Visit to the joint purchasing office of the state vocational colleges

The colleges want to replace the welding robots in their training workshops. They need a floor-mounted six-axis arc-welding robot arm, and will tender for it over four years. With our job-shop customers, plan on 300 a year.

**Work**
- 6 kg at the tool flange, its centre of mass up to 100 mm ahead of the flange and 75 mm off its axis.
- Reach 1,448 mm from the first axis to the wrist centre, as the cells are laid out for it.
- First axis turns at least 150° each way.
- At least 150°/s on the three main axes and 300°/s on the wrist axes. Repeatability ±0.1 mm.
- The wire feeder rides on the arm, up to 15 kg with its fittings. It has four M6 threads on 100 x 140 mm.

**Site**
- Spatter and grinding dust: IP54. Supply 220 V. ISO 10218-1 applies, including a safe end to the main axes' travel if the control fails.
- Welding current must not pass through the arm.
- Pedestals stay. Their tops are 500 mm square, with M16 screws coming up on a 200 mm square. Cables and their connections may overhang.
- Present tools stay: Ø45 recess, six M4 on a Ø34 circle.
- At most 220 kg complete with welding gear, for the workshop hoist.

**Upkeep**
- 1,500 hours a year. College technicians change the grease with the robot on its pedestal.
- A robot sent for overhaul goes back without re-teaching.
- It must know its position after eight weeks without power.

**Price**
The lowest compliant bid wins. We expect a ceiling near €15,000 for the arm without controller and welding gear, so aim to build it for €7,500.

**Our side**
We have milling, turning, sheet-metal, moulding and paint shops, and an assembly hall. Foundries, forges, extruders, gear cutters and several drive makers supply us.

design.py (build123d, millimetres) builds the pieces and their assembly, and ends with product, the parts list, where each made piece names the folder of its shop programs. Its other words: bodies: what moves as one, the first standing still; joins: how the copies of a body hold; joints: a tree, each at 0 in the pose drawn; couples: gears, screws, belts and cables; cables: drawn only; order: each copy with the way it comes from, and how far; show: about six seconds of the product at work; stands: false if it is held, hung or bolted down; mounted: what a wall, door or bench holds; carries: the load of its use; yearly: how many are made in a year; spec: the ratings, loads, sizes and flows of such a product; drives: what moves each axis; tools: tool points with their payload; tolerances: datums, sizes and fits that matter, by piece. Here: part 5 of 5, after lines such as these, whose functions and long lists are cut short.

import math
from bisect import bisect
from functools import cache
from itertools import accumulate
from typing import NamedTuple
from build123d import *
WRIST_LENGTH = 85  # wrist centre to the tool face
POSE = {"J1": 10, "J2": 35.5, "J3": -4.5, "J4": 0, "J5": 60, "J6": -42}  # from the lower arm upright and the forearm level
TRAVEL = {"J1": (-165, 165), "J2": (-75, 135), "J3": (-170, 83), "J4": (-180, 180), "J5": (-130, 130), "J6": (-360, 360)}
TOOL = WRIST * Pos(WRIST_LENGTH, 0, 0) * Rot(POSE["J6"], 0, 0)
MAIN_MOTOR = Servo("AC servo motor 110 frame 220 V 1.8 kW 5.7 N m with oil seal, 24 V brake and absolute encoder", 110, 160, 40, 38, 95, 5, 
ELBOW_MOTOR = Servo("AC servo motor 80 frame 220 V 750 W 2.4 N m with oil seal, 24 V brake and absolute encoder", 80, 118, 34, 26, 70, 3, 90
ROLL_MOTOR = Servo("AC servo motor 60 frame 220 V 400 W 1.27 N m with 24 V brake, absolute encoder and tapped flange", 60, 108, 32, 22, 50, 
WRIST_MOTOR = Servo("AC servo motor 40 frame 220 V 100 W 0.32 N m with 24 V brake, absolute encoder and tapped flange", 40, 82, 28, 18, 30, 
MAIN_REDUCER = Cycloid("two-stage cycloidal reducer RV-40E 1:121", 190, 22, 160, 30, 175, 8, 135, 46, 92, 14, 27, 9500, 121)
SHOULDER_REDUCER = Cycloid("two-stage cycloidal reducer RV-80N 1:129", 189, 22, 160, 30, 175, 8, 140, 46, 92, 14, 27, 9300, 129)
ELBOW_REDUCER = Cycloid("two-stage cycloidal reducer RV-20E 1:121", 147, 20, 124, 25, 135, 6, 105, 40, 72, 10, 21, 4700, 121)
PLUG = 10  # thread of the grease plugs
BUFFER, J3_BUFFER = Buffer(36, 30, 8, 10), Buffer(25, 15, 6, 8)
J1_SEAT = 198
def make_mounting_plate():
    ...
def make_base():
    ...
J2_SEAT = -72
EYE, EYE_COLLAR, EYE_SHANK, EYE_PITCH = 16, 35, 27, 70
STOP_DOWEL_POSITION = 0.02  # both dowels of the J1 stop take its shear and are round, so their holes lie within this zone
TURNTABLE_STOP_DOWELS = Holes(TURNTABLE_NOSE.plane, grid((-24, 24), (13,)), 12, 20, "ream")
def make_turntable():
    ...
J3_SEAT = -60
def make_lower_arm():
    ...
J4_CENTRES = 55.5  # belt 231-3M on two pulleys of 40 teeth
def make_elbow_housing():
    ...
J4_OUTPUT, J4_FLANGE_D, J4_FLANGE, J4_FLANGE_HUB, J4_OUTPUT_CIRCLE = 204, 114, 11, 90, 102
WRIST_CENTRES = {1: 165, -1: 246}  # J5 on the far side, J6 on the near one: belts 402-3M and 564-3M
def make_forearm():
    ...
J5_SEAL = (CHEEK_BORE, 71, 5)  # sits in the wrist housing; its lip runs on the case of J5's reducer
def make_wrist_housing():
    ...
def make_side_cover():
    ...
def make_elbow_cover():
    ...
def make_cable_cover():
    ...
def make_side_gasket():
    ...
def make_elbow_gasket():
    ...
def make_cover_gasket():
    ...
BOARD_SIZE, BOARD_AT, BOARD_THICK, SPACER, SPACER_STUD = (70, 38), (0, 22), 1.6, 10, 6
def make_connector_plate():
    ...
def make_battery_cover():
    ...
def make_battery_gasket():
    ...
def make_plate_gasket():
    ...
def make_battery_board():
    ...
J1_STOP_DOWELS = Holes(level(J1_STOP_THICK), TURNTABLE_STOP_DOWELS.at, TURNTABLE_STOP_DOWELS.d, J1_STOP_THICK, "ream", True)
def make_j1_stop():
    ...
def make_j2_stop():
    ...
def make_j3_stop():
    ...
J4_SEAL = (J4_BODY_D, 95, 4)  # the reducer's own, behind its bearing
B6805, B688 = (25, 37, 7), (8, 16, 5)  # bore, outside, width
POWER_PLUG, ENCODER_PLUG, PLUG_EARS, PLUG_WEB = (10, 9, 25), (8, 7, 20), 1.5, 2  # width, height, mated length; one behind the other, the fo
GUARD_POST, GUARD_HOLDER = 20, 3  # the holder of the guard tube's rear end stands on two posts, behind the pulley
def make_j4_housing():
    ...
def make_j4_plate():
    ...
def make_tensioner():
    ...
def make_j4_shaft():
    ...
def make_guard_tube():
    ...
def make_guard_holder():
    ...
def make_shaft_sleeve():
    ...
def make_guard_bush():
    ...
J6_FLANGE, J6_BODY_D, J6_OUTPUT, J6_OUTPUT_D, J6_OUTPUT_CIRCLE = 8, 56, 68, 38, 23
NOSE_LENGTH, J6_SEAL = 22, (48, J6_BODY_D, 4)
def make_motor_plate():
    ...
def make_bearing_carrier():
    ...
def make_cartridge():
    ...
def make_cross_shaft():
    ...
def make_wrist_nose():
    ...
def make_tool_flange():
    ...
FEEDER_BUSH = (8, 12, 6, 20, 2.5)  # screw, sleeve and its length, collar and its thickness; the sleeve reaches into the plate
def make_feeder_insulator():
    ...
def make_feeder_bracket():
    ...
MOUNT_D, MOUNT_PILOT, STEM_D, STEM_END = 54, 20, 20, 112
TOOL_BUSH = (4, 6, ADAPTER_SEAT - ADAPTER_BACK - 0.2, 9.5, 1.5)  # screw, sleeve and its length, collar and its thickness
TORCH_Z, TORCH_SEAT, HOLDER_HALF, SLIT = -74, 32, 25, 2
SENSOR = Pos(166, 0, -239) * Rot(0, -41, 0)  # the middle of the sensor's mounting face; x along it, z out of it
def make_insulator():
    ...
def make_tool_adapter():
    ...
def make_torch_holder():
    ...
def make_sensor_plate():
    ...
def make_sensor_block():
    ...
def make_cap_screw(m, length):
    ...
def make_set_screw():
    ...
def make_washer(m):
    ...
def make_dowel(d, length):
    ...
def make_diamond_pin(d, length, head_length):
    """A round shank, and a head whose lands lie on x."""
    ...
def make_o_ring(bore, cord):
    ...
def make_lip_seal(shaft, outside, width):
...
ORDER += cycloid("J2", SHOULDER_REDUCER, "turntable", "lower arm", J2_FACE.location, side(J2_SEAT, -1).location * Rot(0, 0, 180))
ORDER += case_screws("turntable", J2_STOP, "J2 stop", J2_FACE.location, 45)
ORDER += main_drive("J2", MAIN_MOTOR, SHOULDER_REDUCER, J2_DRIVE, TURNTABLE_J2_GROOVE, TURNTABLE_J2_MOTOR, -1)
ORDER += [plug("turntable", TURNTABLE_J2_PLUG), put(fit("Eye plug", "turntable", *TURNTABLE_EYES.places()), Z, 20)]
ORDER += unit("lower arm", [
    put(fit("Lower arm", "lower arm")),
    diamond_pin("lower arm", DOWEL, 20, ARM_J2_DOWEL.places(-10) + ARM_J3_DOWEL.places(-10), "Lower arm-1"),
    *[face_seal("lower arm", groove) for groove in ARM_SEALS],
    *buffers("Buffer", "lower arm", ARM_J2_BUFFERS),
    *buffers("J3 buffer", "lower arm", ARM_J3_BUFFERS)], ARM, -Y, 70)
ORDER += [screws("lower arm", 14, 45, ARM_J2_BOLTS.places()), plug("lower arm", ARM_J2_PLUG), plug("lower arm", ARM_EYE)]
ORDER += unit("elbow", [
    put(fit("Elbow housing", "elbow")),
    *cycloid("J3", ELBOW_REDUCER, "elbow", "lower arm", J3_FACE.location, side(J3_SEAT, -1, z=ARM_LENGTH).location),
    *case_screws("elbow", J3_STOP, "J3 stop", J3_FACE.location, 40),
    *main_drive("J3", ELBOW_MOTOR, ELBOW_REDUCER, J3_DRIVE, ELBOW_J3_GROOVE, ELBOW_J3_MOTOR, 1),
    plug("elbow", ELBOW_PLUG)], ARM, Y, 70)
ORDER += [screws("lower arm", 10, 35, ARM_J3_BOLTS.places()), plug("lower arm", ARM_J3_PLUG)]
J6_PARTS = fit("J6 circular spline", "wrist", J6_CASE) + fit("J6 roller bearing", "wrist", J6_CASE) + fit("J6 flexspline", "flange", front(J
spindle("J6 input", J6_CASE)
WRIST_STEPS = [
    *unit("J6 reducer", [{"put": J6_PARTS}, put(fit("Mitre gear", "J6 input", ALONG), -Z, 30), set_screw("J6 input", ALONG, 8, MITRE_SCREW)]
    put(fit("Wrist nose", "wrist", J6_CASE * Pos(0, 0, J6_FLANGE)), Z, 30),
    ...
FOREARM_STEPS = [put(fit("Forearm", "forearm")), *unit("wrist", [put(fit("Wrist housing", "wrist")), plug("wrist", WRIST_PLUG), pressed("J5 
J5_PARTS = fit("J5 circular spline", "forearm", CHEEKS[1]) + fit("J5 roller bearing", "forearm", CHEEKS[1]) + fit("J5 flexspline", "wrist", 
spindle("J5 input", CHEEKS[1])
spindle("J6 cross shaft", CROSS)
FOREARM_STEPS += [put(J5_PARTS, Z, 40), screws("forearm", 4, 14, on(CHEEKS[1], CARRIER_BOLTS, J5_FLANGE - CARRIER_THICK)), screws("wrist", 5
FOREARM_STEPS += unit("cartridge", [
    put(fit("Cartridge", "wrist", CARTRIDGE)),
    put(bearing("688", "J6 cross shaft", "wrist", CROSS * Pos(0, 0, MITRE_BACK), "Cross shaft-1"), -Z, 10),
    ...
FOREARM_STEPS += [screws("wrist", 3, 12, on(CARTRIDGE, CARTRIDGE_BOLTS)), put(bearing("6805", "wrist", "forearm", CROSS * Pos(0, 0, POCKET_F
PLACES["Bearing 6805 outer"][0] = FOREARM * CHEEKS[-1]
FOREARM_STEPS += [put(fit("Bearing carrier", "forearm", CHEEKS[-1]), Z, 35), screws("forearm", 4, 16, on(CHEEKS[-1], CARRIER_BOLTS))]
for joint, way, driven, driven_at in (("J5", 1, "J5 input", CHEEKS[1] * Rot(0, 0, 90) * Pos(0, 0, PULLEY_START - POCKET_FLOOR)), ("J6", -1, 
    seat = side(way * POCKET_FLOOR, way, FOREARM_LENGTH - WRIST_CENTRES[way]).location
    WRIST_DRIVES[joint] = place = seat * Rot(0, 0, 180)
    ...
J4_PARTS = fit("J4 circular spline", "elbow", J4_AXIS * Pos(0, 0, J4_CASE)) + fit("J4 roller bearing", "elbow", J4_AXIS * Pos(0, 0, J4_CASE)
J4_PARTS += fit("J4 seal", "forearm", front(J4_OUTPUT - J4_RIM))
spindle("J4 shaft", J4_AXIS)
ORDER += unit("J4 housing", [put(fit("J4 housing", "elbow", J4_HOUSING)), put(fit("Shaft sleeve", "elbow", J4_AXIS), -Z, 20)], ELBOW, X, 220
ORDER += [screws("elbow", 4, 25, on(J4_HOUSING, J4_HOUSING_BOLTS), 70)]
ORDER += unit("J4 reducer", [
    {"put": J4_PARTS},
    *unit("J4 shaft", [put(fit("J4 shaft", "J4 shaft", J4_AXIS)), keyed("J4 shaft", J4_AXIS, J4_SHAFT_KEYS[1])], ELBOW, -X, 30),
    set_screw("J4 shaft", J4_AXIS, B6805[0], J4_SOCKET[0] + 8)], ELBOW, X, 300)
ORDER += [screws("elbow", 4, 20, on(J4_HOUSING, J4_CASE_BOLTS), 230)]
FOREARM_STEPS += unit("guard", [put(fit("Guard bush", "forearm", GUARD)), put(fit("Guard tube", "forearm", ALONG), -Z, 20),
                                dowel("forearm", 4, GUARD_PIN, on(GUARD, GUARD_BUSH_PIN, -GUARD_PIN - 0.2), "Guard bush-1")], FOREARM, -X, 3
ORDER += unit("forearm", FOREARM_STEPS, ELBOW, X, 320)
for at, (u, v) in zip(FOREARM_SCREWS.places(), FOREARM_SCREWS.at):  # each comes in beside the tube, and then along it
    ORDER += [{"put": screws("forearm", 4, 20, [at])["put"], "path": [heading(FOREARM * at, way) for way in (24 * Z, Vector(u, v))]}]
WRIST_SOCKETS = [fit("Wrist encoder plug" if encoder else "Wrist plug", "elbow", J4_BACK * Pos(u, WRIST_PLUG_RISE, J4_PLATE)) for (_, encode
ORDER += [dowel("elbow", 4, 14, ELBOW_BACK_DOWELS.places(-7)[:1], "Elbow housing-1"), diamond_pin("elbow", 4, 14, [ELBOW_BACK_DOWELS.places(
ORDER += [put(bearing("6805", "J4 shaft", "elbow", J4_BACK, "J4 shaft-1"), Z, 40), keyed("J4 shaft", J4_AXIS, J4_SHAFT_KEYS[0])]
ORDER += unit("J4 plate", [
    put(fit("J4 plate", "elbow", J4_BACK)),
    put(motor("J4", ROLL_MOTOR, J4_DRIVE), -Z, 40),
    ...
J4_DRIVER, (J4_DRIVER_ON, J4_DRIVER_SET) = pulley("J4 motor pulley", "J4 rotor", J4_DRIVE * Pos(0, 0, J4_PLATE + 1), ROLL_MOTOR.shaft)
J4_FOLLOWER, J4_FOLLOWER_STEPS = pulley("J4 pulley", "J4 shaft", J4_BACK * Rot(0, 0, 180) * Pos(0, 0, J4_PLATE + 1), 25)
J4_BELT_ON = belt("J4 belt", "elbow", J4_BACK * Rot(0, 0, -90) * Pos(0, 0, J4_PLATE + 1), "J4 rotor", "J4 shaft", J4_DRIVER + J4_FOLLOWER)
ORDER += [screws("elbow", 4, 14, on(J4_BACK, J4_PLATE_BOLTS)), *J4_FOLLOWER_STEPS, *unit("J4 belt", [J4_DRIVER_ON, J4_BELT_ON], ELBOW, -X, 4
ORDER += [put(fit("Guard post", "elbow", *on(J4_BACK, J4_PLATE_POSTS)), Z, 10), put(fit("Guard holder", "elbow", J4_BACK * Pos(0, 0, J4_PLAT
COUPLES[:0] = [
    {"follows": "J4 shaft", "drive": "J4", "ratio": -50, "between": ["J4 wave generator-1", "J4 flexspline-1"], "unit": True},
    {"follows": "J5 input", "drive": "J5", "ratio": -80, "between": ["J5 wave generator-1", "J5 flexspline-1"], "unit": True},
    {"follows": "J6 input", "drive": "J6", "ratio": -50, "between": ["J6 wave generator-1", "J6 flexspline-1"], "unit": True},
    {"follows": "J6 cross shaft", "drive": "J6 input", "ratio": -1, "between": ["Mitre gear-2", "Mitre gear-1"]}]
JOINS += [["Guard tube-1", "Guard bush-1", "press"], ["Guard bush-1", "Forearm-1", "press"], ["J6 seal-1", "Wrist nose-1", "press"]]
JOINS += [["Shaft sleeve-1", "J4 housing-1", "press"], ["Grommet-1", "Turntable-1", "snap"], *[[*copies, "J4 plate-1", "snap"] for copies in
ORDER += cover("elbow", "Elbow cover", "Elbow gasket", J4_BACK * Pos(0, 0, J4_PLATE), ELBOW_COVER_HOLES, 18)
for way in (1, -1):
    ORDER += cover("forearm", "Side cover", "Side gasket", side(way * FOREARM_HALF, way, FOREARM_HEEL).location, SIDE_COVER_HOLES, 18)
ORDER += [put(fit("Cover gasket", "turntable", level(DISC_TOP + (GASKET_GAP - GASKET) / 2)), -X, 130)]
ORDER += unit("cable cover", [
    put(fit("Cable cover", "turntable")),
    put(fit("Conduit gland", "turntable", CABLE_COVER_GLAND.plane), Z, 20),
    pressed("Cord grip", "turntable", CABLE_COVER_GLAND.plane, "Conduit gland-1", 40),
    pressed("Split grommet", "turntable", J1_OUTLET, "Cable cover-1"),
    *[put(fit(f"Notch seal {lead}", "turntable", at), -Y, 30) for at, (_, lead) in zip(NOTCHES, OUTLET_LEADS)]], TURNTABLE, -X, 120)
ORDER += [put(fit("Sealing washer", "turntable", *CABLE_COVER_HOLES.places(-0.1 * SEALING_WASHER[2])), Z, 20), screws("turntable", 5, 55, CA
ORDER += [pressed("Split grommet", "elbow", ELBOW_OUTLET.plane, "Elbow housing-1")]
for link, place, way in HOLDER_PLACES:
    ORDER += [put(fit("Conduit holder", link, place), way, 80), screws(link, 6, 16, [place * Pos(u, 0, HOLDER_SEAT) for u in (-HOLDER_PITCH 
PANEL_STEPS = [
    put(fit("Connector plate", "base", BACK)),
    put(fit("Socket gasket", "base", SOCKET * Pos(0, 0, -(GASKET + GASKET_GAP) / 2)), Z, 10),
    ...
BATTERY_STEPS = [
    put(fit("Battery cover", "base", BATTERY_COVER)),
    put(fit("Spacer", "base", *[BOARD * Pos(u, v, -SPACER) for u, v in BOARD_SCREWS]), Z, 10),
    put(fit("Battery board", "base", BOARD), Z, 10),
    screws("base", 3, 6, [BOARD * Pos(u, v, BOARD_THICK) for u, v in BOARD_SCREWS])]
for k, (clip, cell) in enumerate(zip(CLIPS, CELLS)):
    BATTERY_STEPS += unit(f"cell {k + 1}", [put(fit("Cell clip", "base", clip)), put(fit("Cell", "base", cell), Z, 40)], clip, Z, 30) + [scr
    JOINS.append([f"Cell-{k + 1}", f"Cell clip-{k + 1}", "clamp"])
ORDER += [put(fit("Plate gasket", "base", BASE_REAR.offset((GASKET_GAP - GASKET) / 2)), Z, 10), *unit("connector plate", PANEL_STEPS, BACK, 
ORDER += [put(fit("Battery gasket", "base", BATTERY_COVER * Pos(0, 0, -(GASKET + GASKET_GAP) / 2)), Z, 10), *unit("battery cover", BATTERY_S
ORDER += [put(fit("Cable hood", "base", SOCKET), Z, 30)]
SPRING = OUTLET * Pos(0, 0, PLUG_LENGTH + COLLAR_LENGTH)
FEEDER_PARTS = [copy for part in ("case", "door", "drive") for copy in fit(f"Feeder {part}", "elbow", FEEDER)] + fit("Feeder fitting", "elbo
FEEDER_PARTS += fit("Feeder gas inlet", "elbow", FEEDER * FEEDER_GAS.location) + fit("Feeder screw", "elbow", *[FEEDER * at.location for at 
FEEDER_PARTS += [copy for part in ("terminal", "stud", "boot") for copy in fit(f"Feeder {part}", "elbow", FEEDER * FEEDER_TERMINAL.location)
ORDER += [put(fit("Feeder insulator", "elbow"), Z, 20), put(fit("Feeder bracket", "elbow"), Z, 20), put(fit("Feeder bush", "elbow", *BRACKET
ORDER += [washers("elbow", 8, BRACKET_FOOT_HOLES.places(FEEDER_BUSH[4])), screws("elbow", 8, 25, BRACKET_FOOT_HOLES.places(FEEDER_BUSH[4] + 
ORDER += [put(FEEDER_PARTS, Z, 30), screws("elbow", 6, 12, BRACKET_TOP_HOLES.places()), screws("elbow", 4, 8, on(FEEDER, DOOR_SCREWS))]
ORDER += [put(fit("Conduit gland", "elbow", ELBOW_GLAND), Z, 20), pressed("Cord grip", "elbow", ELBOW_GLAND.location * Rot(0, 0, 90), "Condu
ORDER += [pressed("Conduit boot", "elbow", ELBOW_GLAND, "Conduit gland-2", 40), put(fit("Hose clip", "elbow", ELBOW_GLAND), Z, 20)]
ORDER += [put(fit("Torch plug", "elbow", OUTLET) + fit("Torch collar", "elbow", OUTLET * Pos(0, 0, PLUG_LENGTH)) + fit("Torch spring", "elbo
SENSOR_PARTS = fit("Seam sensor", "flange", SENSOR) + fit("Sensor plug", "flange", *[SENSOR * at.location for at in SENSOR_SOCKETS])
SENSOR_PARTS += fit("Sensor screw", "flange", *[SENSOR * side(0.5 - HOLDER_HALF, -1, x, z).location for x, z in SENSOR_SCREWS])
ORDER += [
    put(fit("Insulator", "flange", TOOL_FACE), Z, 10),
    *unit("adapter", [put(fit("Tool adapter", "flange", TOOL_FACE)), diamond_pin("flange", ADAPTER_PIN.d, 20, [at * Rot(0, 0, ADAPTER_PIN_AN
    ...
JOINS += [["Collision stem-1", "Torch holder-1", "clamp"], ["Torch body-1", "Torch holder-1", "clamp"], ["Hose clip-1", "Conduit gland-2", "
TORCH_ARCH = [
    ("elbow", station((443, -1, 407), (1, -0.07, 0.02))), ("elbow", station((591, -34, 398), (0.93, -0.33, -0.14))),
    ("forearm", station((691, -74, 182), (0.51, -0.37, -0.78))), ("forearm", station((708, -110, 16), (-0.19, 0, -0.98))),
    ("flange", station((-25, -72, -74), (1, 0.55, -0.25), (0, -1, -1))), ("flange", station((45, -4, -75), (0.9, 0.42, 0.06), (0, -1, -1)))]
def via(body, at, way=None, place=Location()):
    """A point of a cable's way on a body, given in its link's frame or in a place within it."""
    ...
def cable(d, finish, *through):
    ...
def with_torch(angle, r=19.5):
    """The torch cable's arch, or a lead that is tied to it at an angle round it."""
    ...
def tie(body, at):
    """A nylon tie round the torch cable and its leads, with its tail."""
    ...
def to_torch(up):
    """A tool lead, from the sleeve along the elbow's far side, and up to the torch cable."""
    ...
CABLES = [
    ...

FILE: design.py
    # torch cable; along it, the collision switch's four cores and the sensor's supply and data leads
    cable(34, "black rubber", *[via("elbow", (0, 0, z), Z, SPRING) for z in (1, SPRING_LENGTH)], *with_torch(0, 0), via("flange", (TORCH_TAIL, 0, TORCH_Z), X)),
    cable(5, "black rubber", *to_torch(5), *with_torch(-15)[:5], via("flange", (12, -36, -56), (0.5, 0.7, 0.5)), via("flange", (34, 0, -MOUNT_D / 2), Z)),
    *[cable(5, "black rubber", *to_torch(up), *with_torch(-3 * up), via("flange", (80, y - 6, -112), (0.6, 0.1, -0.8)), via("flange", (99, y, -150), (0.25, 0, -0.95)), via("flange", (113, y, -226), (0.1, 0, -1)), via("flange", (top, y, low), (0.6, 0, -0.8)), via("flange", (0, 0, 36), -Z, SENSOR * at.location))
      for at, up, y, top, low in zip(SENSOR_SOCKETS, (0, -5), (-11, 11), (107, 137), (-295, -320))],
    *[tie(*TORCH_ARCH[k]) for k in (0, 1, 2, 3, 5)],
]

if __name__ == "__main__":
    assembly = Compound(children=[
        *[at * make_base() for at in PLACES["Base"]],  # Base
        *[at * make_turntable() for at in PLACES["Turntable"]],  # Turntable
        *[at * make_mounting_plate() for at in PLACES["Mounting plate"]],  # Mounting plate
        *[at * make_j1_stop() for at in PLACES["J1 stop"]],  # J1 stop
        *[at * make_j2_stop() for at in PLACES["J2 stop"]],  # J2 stop
        *[at * make_lower_arm() for at in PLACES["Lower arm"]],  # Lower arm
        *[at * make_elbow_housing() for at in PLACES["Elbow housing"]],  # Elbow housing
        *[at * make_j3_stop() for at in PLACES["J3 stop"]],  # J3 stop
        *[at * make_wrist_nose() for at in PLACES["Wrist nose"]],  # Wrist nose
        *[at * make_tool_flange() for at in PLACES["Tool flange"]],  # Tool flange
        *[at * make_forearm() for at in PLACES["Forearm"]],  # Forearm
        *[at * make_wrist_housing() for at in PLACES["Wrist housing"]],  # Wrist housing
        *[at * make_cartridge() for at in PLACES["Cartridge"]],  # Cartridge
        *[at * make_cross_shaft() for at in PLACES["Cross shaft"]],  # Cross shaft
        *[at * make_bearing_carrier() for at in PLACES["Bearing carrier"]],  # Bearing carrier
        *[at * make_motor_plate() for at in PLACES["Motor plate"]],  # Motor plate
        *[at * make_guard_bush() for at in PLACES["Guard bush"]],  # Guard bush
        *[at * make_guard_tube() for at in PLACES["Guard tube"]],  # Guard tube
        *[at * make_guard_holder() for at in PLACES["Guard holder"]],  # Guard holder
        *[at * make_shaft_sleeve() for at in PLACES["Shaft sleeve"]],  # Shaft sleeve
        *[at * make_j4_shaft() for at in PLACES["J4 shaft"]],  # J4 shaft
        *[at * make_j4_housing() for at in PLACES["J4 housing"]],  # J4 housing
        *[at * make_j4_plate() for at in PLACES["J4 plate"]],  # J4 plate
        *[at * make_tensioner() for at in PLACES["Tensioner"]],  # Tensioner
        *[at * make_elbow_gasket() for at in PLACES["Elbow gasket"]],  # Elbow gasket
        *[at * make_elbow_cover() for at in PLACES["Elbow cover"]],  # Elbow cover
        *[at * make_side_gasket() for at in PLACES["Side gasket"]],  # Side gasket
        *[at * make_side_cover() for at in PLACES["Side cover"]],  # Side cover
        *[at * make_cover_gasket() for at in PLACES["Cover gasket"]],  # Cover gasket
        *[at * make_cable_cover() for at in PLACES["Cable cover"]],  # Cable cover
        *[at * make_connector_plate() for at in PLACES["Connector plate"]],  # Connector plate
        *[at * make_battery_cover() for at in PLACES["Battery cover"]],  # Battery cover
        *[at * make_battery_gasket() for at in PLACES["Battery gasket"]],  # Battery gasket
        *[at * make_battery_board() for at in PLACES["Battery board"]],  # Battery board
        *[at * make_plate_gasket() for at in PLACES["Plate gasket"]],  # Plate gasket
        *[at * make_feeder_bracket() for at in PLACES["Feeder bracket"]],  # Feeder bracket
        *[at * make_feeder_insulator() for at in PLACES["Feeder insulator"]],  # Feeder insulator
        *[at * make_insulator() for at in PLACES["Insulator"]],  # Insulator
        *[at * make_tool_adapter() for at in PLACES["Tool adapter"]],  # Tool adapter
        *[at * make_torch_holder() for at in PLACES["Torch holder"]],  # Torch holder
        *[at * make_sensor_plate() for at in PLACES["Sensor plate"]],  # Sensor plate
        *[at * make_sensor_block() for at in PLACES["Sensor block"]],  # Sensor block
        *[at * make_j1_seal() for at in PLACES["J1 seal"]],  # J1 seal
        *[at * make_grommet() for at in PLACES["Grommet"]],  # Grommet
        *[at * make_cycloid_case(MAIN_REDUCER) for at in PLACES["Main reducer case"]],  # Main reducer case
        *[at * make_cycloid_carrier(MAIN_REDUCER) for at in PLACES["Main reducer carrier"]],  # Main reducer carrier
        *[at * make_cycloid_bearing(MAIN_REDUCER) for at in PLACES["Main reducer bearing"]],  # Main reducer bearing
        *[at * make_cycloid_disc(MAIN_REDUCER) for at in PLACES["Main reducer disc"]],  # Main reducer disc
        *[at * make_cycloid_crank(MAIN_REDUCER) for at in PLACES["Main reducer crank"]],  # Main reducer crank
        *[at * make_screw_plug(PLUG) for at in PLACES["Grease plug"]],  # Grease plug
        *[at * make_screw_plug(EYE) for at in PLACES["Eye plug"]],  # Eye plug
        *[at * make_grease_fitting() for at in PLACES["Grease fitting"]],  # Grease fitting
        *[at * make_grease_port() for at in PLACES["Grease port"]],  # Grease port
        *[at * make_tube_grommet() for at in PLACES["Tube grommet"]],  # Tube grommet
        *[at * make_harness_clamp() for at in PLACES["Harness clamp"]],  # Harness clamp
        *[at * make_motor_housing(MAIN_MOTOR) for at in PLACES["Main motor housing"]],  # Main motor housing
        *[at * make_motor_stator(MAIN_MOTOR) for at in PLACES["Main motor stator"]],  # Main motor stator
        *[at * make_motor_brake(MAIN_MOTOR) for at in PLACES["Main motor brake"]],  # Main motor brake
        *[at * make_motor_encoder(MAIN_MOTOR) for at in PLACES["Main motor encoder"]],  # Main motor encoder
        *[at * make_motor_rotor(MAIN_MOTOR) for at in PLACES["Main motor rotor"]],  # Main motor rotor
        *[at * make_motor_bearing(MAIN_MOTOR) for at in PLACES["Main motor bearing"]],  # Main motor bearing
        *[at * make_lip_seal(*MAIN_MOTOR.seal) for at in PLACES["Main motor oil seal"]],  # Main motor oil seal
        *[at * make_input_gear(MAIN_MOTOR) for at in PLACES["Main reducer input gear"]],  # Main reducer input gear
        *[at * make_cycloid_case(SHOULDER_REDUCER) for at in PLACES["J2 reducer case"]],  # J2 reducer case
        *[at * make_cycloid_carrier(SHOULDER_REDUCER) for at in PLACES["J2 reducer carrier"]],  # J2 reducer carrier
        *[at * make_cycloid_bearing(SHOULDER_REDUCER) for at in PLACES["J2 reducer bearing"]],  # J2 reducer bearing
        *[at * make_cycloid_disc(SHOULDER_REDUCER) for at in PLACES["J2 reducer disc"]],  # J2 reducer disc
        *[at * make_cycloid_crank(SHOULDER_REDUCER) for at in PLACES["J2 reducer crank"]],  # J2 reducer crank
        *[at * make_input_gear(MAIN_MOTOR) for at in PLACES["J2 reducer input gear"]],  # J2 reducer input gear
        *[at * make_buffer_stud(BUFFER) for at in PLACES["Buffer stud"]],  # Buffer stud
        *[at * make_buffer_core(BUFFER) for at in PLACES["Buffer core"]],  # Buffer core
        *[at * make_buffer_pad(BUFFER) for at in PLACES["Buffer pad"]],  # Buffer pad
        *[at * make_buffer_stud(J3_BUFFER) for at in PLACES["J3 buffer stud"]],  # J3 buffer stud
        *[at * make_buffer_core(J3_BUFFER) for at in PLACES["J3 buffer core"]],  # J3 buffer core
        *[at * make_buffer_pad(J3_BUFFER) for at in PLACES["J3 buffer pad"]],  # J3 buffer pad
        *[at * make_cycloid_case(ELBOW_REDUCER) for at in PLACES["J3 reducer case"]],  # J3 reducer case
        *[at * make_cycloid_carrier(ELBOW_REDUCER) for at in PLACES["J3 reducer carrier"]],  # J3 reducer carrier
        *[at * make_cycloid_bearing(ELBOW_REDUCER) for at in PLACES["J3 reducer bearing"]],  # J3 reducer bearing
        *[at * make_cycloid_disc(ELBOW_REDUCER) for at in PLACES["J3 reducer disc"]],  # J3 reducer disc
        *[at * make_cycloid_crank(ELBOW_REDUCER) for at in PLACES["J3 reducer crank"]],  # J3 reducer crank
        *[at * make_motor_housing(ELBOW_MOTOR) for at in PLACES["J3 motor housing"]],  # J3 motor housing
        *[at * make_motor_stator(ELBOW_MOTOR) for at in PLACES["J3 motor stator"]],  # J3 motor stator
        *[at * make_motor_brake(ELBOW_MOTOR) for at in PLACES["J3 motor brake"]],  # J3 motor brake
        *[at * make_motor_encoder(ELBOW_MOTOR) for at in PLACES["J3 motor encoder"]],  # J3 motor encoder
        *[at * make_motor_rotor(ELBOW_MOTOR) for at in PLACES["J3 motor rotor"]],  # J3 motor rotor
        *[at * make_motor_bearing(ELBOW_MOTOR) for at in PLACES["J3 motor bearing"]],  # J3 motor bearing
        *[at * make_lip_seal(*ELBOW_MOTOR.seal) for at in PLACES["J3 motor oil seal"]],  # J3 motor oil seal
        *[at * make_input_gear(ELBOW_MOTOR) for at in PLACES["J3 reducer input gear"]],  # J3 reducer input gear
        *[at * make_j6_spline() for at in PLACES["J6 circular spline"]],  # J6 circular spline
        *[at * make_j6_roller() for at in PLACES["J6 roller bearing"]],  # J6 roller bearing
        *[at * make_j6_flexspline() for at in PLACES["J6 flexspline"]],  # J6 flexspline
        *[at * make_j6_generator() for at in PLACES["J6 wave generator"]],  # J6 wave generator
        *[at * make_mitre_gear() for at in PLACES["Mitre gear"]],  # Mitre gear
        *[at * make_lip_seal(*J6_SEAL) for at in PLACES["J6 seal"]],  # J6 seal
        *[at * make_lip_seal(*J5_SEAL) for at in PLACES["J5 seal"]],  # J5 seal
        *[at * make_j5_spline() for at in PLACES["J5 circular spline"]],  # J5 circular spline
        *[at * make_j5_roller() for at in PLACES["J5 roller bearing"]],  # J5 roller bearing
        *[at * make_j5_flexspline() for at in PLACES["J5 flexspline"]],  # J5 flexspline
        *[at * make_j5_generator() for at in PLACES["J5 wave generator"]],  # J5 wave generator
        *[at * make_bearing_ring(*B688, inner=True) for at in PLACES["Bearing 688 inner"]],  # Bearing 688 inner
        *[at * make_bearing_ring(*B688, inner=False) for at in PLACES["Bearing 688 outer"]],  # Bearing 688 outer
        *[at * make_bearing_ring(*B6805, inner=True) for at in PLACES["Bearing 6805 inner"]],  # Bearing 6805 inner
        *[at * make_bearing_ring(*B6805, inner=False) for at in PLACES["Bearing 6805 outer"]],  # Bearing 6805 outer
        *[at * make_motor_housing(WRIST_MOTOR) for at in PLACES["Wrist motor housing"]],  # Wrist motor housing
        *[at * make_motor_stator(WRIST_MOTOR) for at in PLACES["Wrist motor stator"]],  # Wrist motor stator
        *[at * make_motor_brake(WRIST_MOTOR) for at in PLACES["Wrist motor brake"]],  # Wrist motor brake
        *[at * make_motor_encoder(WRIST_MOTOR) for at in PLACES["Wrist motor encoder"]],  # Wrist motor encoder
        *[at * make_motor_rotor(WRIST_MOTOR) for at in PLACES["Wrist motor rotor"]],  # Wrist motor rotor
        *[at * make_motor_bearing(WRIST_MOTOR) for at in PLACES["Wrist motor bearing"]],  # Wrist motor bearing
        *[at * make_pulley(WRIST_TEETH, WRIST_MOTOR.shaft, WRIST_BELT) for at in PLACES["Wrist pulley"]],  # Wrist pulley
        *[at * make_belt(WRIST_TEETH, WRIST_CENTRES[1], WRIST_BELT) for at in PLACES["J5 belt"]],  # J5 belt
        *[at * make_belt(WRIST_TEETH, WRIST_CENTRES[-1], WRIST_BELT) for at in PLACES["J6 belt"]],  # J6 belt
        *[at * make_j4_spline() for at in PLACES["J4 circular spline"]],  # J4 circular spline
        *[at * make_j4_roller() for at in PLACES["J4 roller bearing"]],  # J4 roller bearing
        *[at * make_j4_flexspline() for at in PLACES["J4 flexspline"]],  # J4 flexspline
        *[at * make_j4_generator() for at in PLACES["J4 wave generator"]],  # J4 wave generator
        *[at * make_lip_seal(*J4_SEAL) for at in PLACES["J4 seal"]],  # J4 seal
        *[at * make_motor_housing(ROLL_MOTOR) for at in PLACES["J4 motor housing"]],  # J4 motor housing
        *[at * make_motor_stator(ROLL_MOTOR) for at in PLACES["J4 motor stator"]],  # J4 motor stator
        *[at * make_motor_brake(ROLL_MOTOR) for at in PLACES["J4 motor brake"]],  # J4 motor brake
        *[at * make_motor_encoder(ROLL_MOTOR) for at in PLACES["J4 motor encoder"]],  # J4 motor encoder
        *[at * make_motor_rotor(ROLL_MOTOR) for at in PLACES["J4 motor rotor"]],  # J4 motor rotor
        *[at * make_motor_bearing(ROLL_MOTOR) for at in PLACES["J4 motor bearing"]],  # J4 motor bearing
        *[at * make_wrist_plug(*POWER_PLUG) for at in PLACES["Wrist plug"]],  # Wrist plug
        *[at * make_wrist_plug(*ENCODER_PLUG) for at in PLACES["Wrist encoder plug"]],  # Wrist encoder plug
        *[at * make_spacer(4, GUARD_POST) for at in PLACES["Guard post"]],  # Guard post
        *[at * make_pulley(ROLL_TEETH, ROLL_MOTOR.shaft, ROLL_BELT) for at in PLACES["J4 motor pulley"]],  # J4 motor pulley
        *[at * make_pulley(ROLL_TEETH, B6805[0], ROLL_BELT, outer_flange=False) for at in PLACES["J4 pulley"]],  # J4 pulley
        *[at * make_belt(ROLL_TEETH, J4_CENTRES, ROLL_BELT) for at in PLACES["J4 belt"]],  # J4 belt
        *[at * make_conduit_gland() for at in PLACES["Conduit gland"]],  # Conduit gland
        *[at * make_cord_grip() for at in PLACES["Cord grip"]],  # Cord grip
        *[at * make_conduit_boot() for at in PLACES["Conduit boot"]],  # Conduit boot
        *[at * make_split_grommet() for at in PLACES["Split grommet"]],  # Split grommet
        *[at * make_notch_seal(8) for at in PLACES["Notch seal 8"]],  # Notch seal 8
        *[at * make_notch_seal(6) for at in PLACES["Notch seal 6"]],  # Notch seal 6
        *[at * make_conduit_holder() for at in PLACES["Conduit holder"]],  # Conduit holder
        *[at * make_socket_gasket() for at in PLACES["Socket gasket"]],  # Socket gasket
        *[at * make_socket() for at in PLACES["Base socket"]],  # Base socket
        *[at * make_spacer(3, SPACER) for at in PLACES["Spacer"]],  # Spacer
        *[at * make_cell_clip() for at in PLACES["Cell clip"]],  # Cell clip
        *[at * make_cell() for at in PLACES["Cell"]],  # Cell
        *[at * make_hood() for at in PLACES["Cable hood"]],  # Cable hood
        *[at * make_feeder_case() for at in PLACES["Feeder case"]],  # Feeder case
        *[at * make_feeder_door() for at in PLACES["Feeder door"]],  # Feeder door
        *[at * make_feeder_drive() for at in PLACES["Feeder drive"]],  # Feeder drive
        *[at * make_feeder_terminal() for at in PLACES["Feeder terminal"]],  # Feeder terminal
        *[at * make_feeder_stud() for at in PLACES["Feeder stud"]],  # Feeder stud
        *[at * make_feeder_boot() for at in PLACES["Feeder boot"]],  # Feeder boot
        *[at * make_feeder_fitting(FITTING_LENGTH) for at in PLACES["Feeder fitting"]],  # Feeder fitting
        *[at * make_feeder_fitting(GAS_LENGTH) for at in PLACES["Feeder gas inlet"]],  # Feeder gas inlet
        *[at * make_feeder_screw() for at in PLACES["Feeder screw"]],  # Feeder screw
        *[at * make_hose_clip() for at in PLACES["Hose clip"]],  # Hose clip
        *[at * make_torch_plug() for at in PLACES["Torch plug"]],  # Torch plug
        *[at * make_torch_collar() for at in PLACES["Torch collar"]],  # Torch collar
        *[at * make_torch_spring() for at in PLACES["Torch spring"]],  # Torch spring
        *[at * make_sensor() for at in PLACES["Seam sensor"]],  # Seam sensor
        *[at * make_sensor_plug() for at in PLACES["Sensor plug"]],  # Sensor plug
        *[at * make_sensor_screw() for at in PLACES["Sensor screw"]],  # Sensor screw
        *[at * make_collision_mount() for at in PLACES["Collision mount"]],  # Collision mount
        *[at * make_collision_bellows() for at in PLACES["Collision bellows"]],  # Collision bellows
        *[at * make_collision_stem() for at in PLACES["Collision stem"]],  # Collision stem
        *[at * make_torch_body() for at in PLACES["Torch body"]],  # Torch body
        *[at * make_torch_neck() for at in PLACES["Torch neck"]],  # Torch neck

        *[at * make_torch_nozzle() for at in PLACES["Torch nozzle"]],  # Torch nozzle
        *[at * make_insulating_bush(*TOOL_BUSH) for at in PLACES["Insulating bush"]],  # Insulating bush
        *[at * make_insulating_bush(*FEEDER_BUSH) for at in PLACES["Feeder bush"]],  # Feeder bush
        *[at * make_sealing_washer() for at in PLACES["Sealing washer"]],  # Sealing washer
        *[at * make_key() for at in PLACES["Key"]],  # Key
        *[at * make_diamond_pin(8, 20, 10) for at in PLACES["Diamond pin 8x20"]],  # Diamond pin 8x20
        *[at * make_o_ring(30, 2.5) for at in PLACES["O-ring 30"]],  # O-ring 30
        *[at * make_washer(6) for at in PLACES["Washer M6"]],  # Washer M6
        *[at * make_o_ring(155, 2.5) for at in PLACES["O-ring 155"]],  # O-ring 155
        *[at * make_washer(8) for at in PLACES["Washer M8"]],  # Washer M8
        *[at * make_washer(16) for at in PLACES["Washer M16"]],  # Washer M16
        *[at * make_o_ring(100, 2.5) for at in PLACES["O-ring 100"]],  # O-ring 100
        *[at * make_o_ring(119, 2.5) for at in PLACES["O-ring 119"]],  # O-ring 119
        *[at * make_o_ring(73, 2) for at in PLACES["O-ring 73"]],  # O-ring 73
        *[at * make_set_screw() for at in PLACES["Set screw M4x5"]],  # Set screw M4x5
        *[at * make_washer(4) for at in PLACES["Washer M4"]],  # Washer M4
        *[at * make_washer(5) for at in PLACES["Washer M5"]],  # Washer M5
        *[at * make_dowel(4, 22) for at in PLACES["Dowel 4x22"]],  # Dowel 4x22
        *[at * make_dowel(4, 14) for at in PLACES["Dowel 4x14"]],  # Dowel 4x14
        *[at * make_dowel(4, 10) for at in PLACES["Dowel 4x10"]],  # Dowel 4x10
        *[at * make_diamond_pin(4, 14, 7) for at in PLACES["Diamond pin 4x14"]],  # Diamond pin 4x14
        *[at * make_diamond_pin(4, 20, 4) for at in PLACES["Diamond pin 4x20"]],  # Diamond pin 4x20
        *[at * make_dowel(10, 24) for at in PLACES["Dowel 10x24"]],  # Dowel 10x24
        *[at * make_dowel(12, 40) for at in PLACES["Dowel 12x40"]],  # Dowel 12x40
        *[at * make_cap_screw(3, 6) for at in PLACES["Screw M3x6"]],  # Screw M3x6
        *[at * make_cap_screw(3, 12) for at in PLACES["Screw M3x12"]],  # Screw M3x12
        *[at * make_cap_screw(3, 16) for at in PLACES["Screw M3x16"]],  # Screw M3x16
        *[at * make_cap_screw(3, 25) for at in PLACES["Screw M3x25"]],  # Screw M3x25
        *[at * make_cap_screw(4, 6) for at in PLACES["Screw M4x6"]],  # Screw M4x6
        *[at * make_cap_screw(4, 8) for at in PLACES["Screw M4x8"]],  # Screw M4x8
        *[at * make_cap_screw(4, 12) for at in PLACES["Screw M4x12"]],  # Screw M4x12
        *[at * make_cap_screw(4, 14) for at in PLACES["Screw M4x14"]],  # Screw M4x14
        *[at * make_cap_screw(4, 16) for at in PLACES["Screw M4x16"]],  # Screw M4x16
        *[at * make_cap_screw(4, 18) for at in PLACES["Screw M4x18"]],  # Screw M4x18
        *[at * make_cap_screw(4, 20) for at in PLACES["Screw M4x20"]],  # Screw M4x20
        *[at * make_cap_screw(4, 25) for at in PLACES["Screw M4x25"]],  # Screw M4x25
        *[at * make_cap_screw(4, 30) for at in PLACES["Screw M4x30"]],  # Screw M4x30
        *[at * make_cap_screw(5, 14) for at in PLACES["Screw M5x14"]],  # Screw M5x14
        *[at * make_cap_screw(5, 20) for at in PLACES["Screw M5x20"]],  # Screw M5x20
        *[at * make_cap_screw(5, 40) for at in PLACES["Screw M5x40"]],  # Screw M5x40
        *[at * make_cap_screw(5, 55) for at in PLACES["Screw M5x55"]],  # Screw M5x55
        *[at * make_cap_screw(6, 12) for at in PLACES["Screw M6x12"]],  # Screw M6x12
        *[at * make_cap_screw(6, 16) for at in PLACES["Screw M6x16"]],  # Screw M6x16
        *[at * make_cap_screw(6, 20) for at in PLACES["Screw M6x20"]],  # Screw M6x20
        *[at * make_cap_screw(6, 25) for at in PLACES["Screw M6x25"]],  # Screw M6x25
        *[at * make_cap_screw(6, 35) for at in PLACES["Screw M6x35"]],  # Screw M6x35
        *[at * make_cap_screw(6, 40) for at in PLACES["Screw M6x40"]],  # Screw M6x40
        *[at * make_cap_screw(6, 45) for at in PLACES["Screw M6x45"]],  # Screw M6x45
        *[at * make_cap_screw(8, 25) for at in PLACES["Screw M8x25"]],  # Screw M8x25
        *[at * make_cap_screw(8, 35) for at in PLACES["Screw M8x35"]],  # Screw M8x35
        *[at * make_cap_screw(8, 45) for at in PLACES["Screw M8x45"]],  # Screw M8x45
        *[at * make_cap_screw(10, 35) for at in PLACES["Screw M10x35"]],  # Screw M10x35
        *[at * make_cap_screw(14, 45) for at in PLACES["Screw M14x45"]],  # Screw M14x45
        *[at * make_cap_screw(14, 50) for at in PLACES["Screw M14x50"]],  # Screw M14x50
        *[at * make_cap_screw(16, 45) for at in PLACES["Screw M16x45"]],  # Screw M16x45
    ])

AXES = [("J1", "base", "turntable", Z), ("J2", "turntable", "lower arm", Y), ("J3", "lower arm", "elbow", Y), ("J4", "elbow", "forearm", X), ("J5", "forearm", "wrist", Y), ("J6", "wrist", "flange", X)]
AXIS_POINTS = {"J1": (0, 0, J1_SEAT), "J2": (0, J2_SEAT, 0), "J3": (0, J3_SEAT, 0), "J4": (J4_OUTPUT - J4_RIM / 2, 0, 0), "J5": (0, 0, 0), "J6": (J6_OUTPUT - WRIST_LENGTH, 0, 0)}
RATINGS = {"J1": (412, 1029, 175), "J2": (580, 1750, 175), "J3": (167, 350, 185), "J4": (22, 66, 330), "J5": (17, 53, 360), "J6": (7, 23, 600)}  # N m rated and peak, the lesser of motor and reducer, but J3's peak is set in its driver to spare J4's bearing; degrees a second

product = {
    "name": "Six-axis arc-welding robot",
    "yearly": 300,
    "pieces": PIECES,
    "bodies": BODIES,
    "joins": JOINS,
    "joints": [{"name": name, "type": "hinge", "on": fixed, "moves": moving, "at": point(LINKS[moving], *AXIS_POINTS[name]), "axis": heading(LINKS[moving], axis), "range": [end - POSE[name] for end in TRAVEL[name]]} for name, fixed, moving, axis in AXES] + SPINDLES,
    "couples": COUPLES,  # J5 also turns the J6 belt, which the controller allows for; these ratios leave that out
    "drives": [{"joint": name, "by": DRIVES[name], "rated": rated, "peak": peak, "speed": speed, "brake": True} | ({"with": "J5"} if name == "J6" else {}) for name, (rated, peak, speed) in RATINGS.items()],
    "tools": [{"on": "Tool flange-1", "at": point(TOOL), "payload_kg": 6}],
    # Supply, from the cabinet through the base socket (10 A a pole):
    #   220 V three-phase from six servo drivers; 24 V 4 A for the brakes; 5 V 1.2 A for the encoders; earth, to a screw each in base and connector plate,
    #   and by the power cables to every motor, whose bare seat earths its link. Fuses and brake outputs are in the cabinet.
    #   3.6 V from the two cells, each through its fuse and diode on the battery board, keeps the encoders' turn counts.
    # Drivers, peak current and cable (each power cable carries U, V, W, earth and the brake's pair; each encoder cable 5 V, battery and data):
    #   J1, J2: drivers 1 and 2, 24 A for a second, 8 A rated, on doubled poles; 8 mm power (1 mm2) and 6 mm encoder cables.
    #   J3: driver 3, 12 A, with its torque limit set to 350 N m at the joint; J4: driver 4, 5 A; J5, J6: drivers 5 and 6, 3 A; the 12 mm power and 10 mm encoder trunks in the conduit, which branch in the elbow.
    #   Brakes: one 24 V output each, 0.8 A (J1, J2), 0.5 A (J3), 0.3 A (J4 to J6); spring-applied. Encoders: serial inputs of their drivers.
    #   J5 and J6 each have one connector for phases, earth and brake, and another for the encoder, in the J4 plate.
    # From the welder, in the pale sleeve, to the feeder: 350 A weld current at 35% duty (12 mm lead, 35 mm2); gas; air; wire; and the control lead, with 24 V 5 A for
    #   feeder motor and valves. The weld lead ends on the feeder's insulated stud, and the torch cable runs on from the feeder. The return lead runs from the work
    #   to the welder. Stud, wire and torch socket are insulated from the feeder's case; the feeder's bracket and the torch's adapter are insulated from the arm.
    # From the cabinet, in the same sleeve and then along the torch cable, unbroken: 24 V 0.3 A and Ethernet for the seam sensor (two 5 mm leads), and four cores
    #   (one 5 mm lead) from the two safety inputs to the collision switch's two normally closed contacts.
    #   The torch cable is dressed for the job; with it fitted, J4 and J6 are held to less than their range.
    # Stop: the cabinet's stop buttons and the collision switch open both safety channels, which cut the drivers' torque, drop the brakes and stop arc and wire.
    "tolerances": {piece: {"features": [{"at": [round(v, 3) for v in at.position], "d": holes.d, "size": "H7", "position": STOP_DOWEL_POSITION} for at in holes.places(-holes.depth / 2)]}
                   for piece, holes in (("Turntable", TURNTABLE_STOP_DOWELS), ("J1 stop", J1_STOP_DOWELS))},
    "cables": CABLES,
    "order": ORDER,
    "show": [
        {"move": {"J1": -45, "J2": -30, "J3": -12, "J4": 0, "J5": 20, "J6": 0}, "seconds": 1.3},
        {"move": {"J1": -30, "J2": 4, "J3": 14, "J4": 28, "J5": -22, "J6": 40}, "seconds": 1.2},
        {"move": {"J1": 22, "J2": 4, "J3": 14, "J4": -28, "J5": -22, "J6": -40}, "seconds": 2.2, "steady": True},
        {"move": {"J1": 125, "J2": -45, "J3": -20, "J4": 0, "J5": 10, "J6": 0}, "seconds": 1.4},
        {"move": {"J1": 0, "J2": 0, "J3": 0, "J4": 0, "J5": 0, "J6": 0}, "seconds": 1.4}],
    "carries": [{"on": ["Feeder bracket-1"], "newtons": 150}, {"on": ["Tool flange-1"], "newtons": 60}],
    "stands": False,
    "mounted": ["Mounting plate-1"],
    "spec": {"grams": 192000, "volts": 220, "ip": 54,  # estimated: 150 kg for the arm, 12 kg for feeder, torch and sensor, 30 kg for the mounting plate
             "loads": [{"joint": name, "newton_metres": rated} for name, (rated, _, _) in RATINGS.items()]},
}
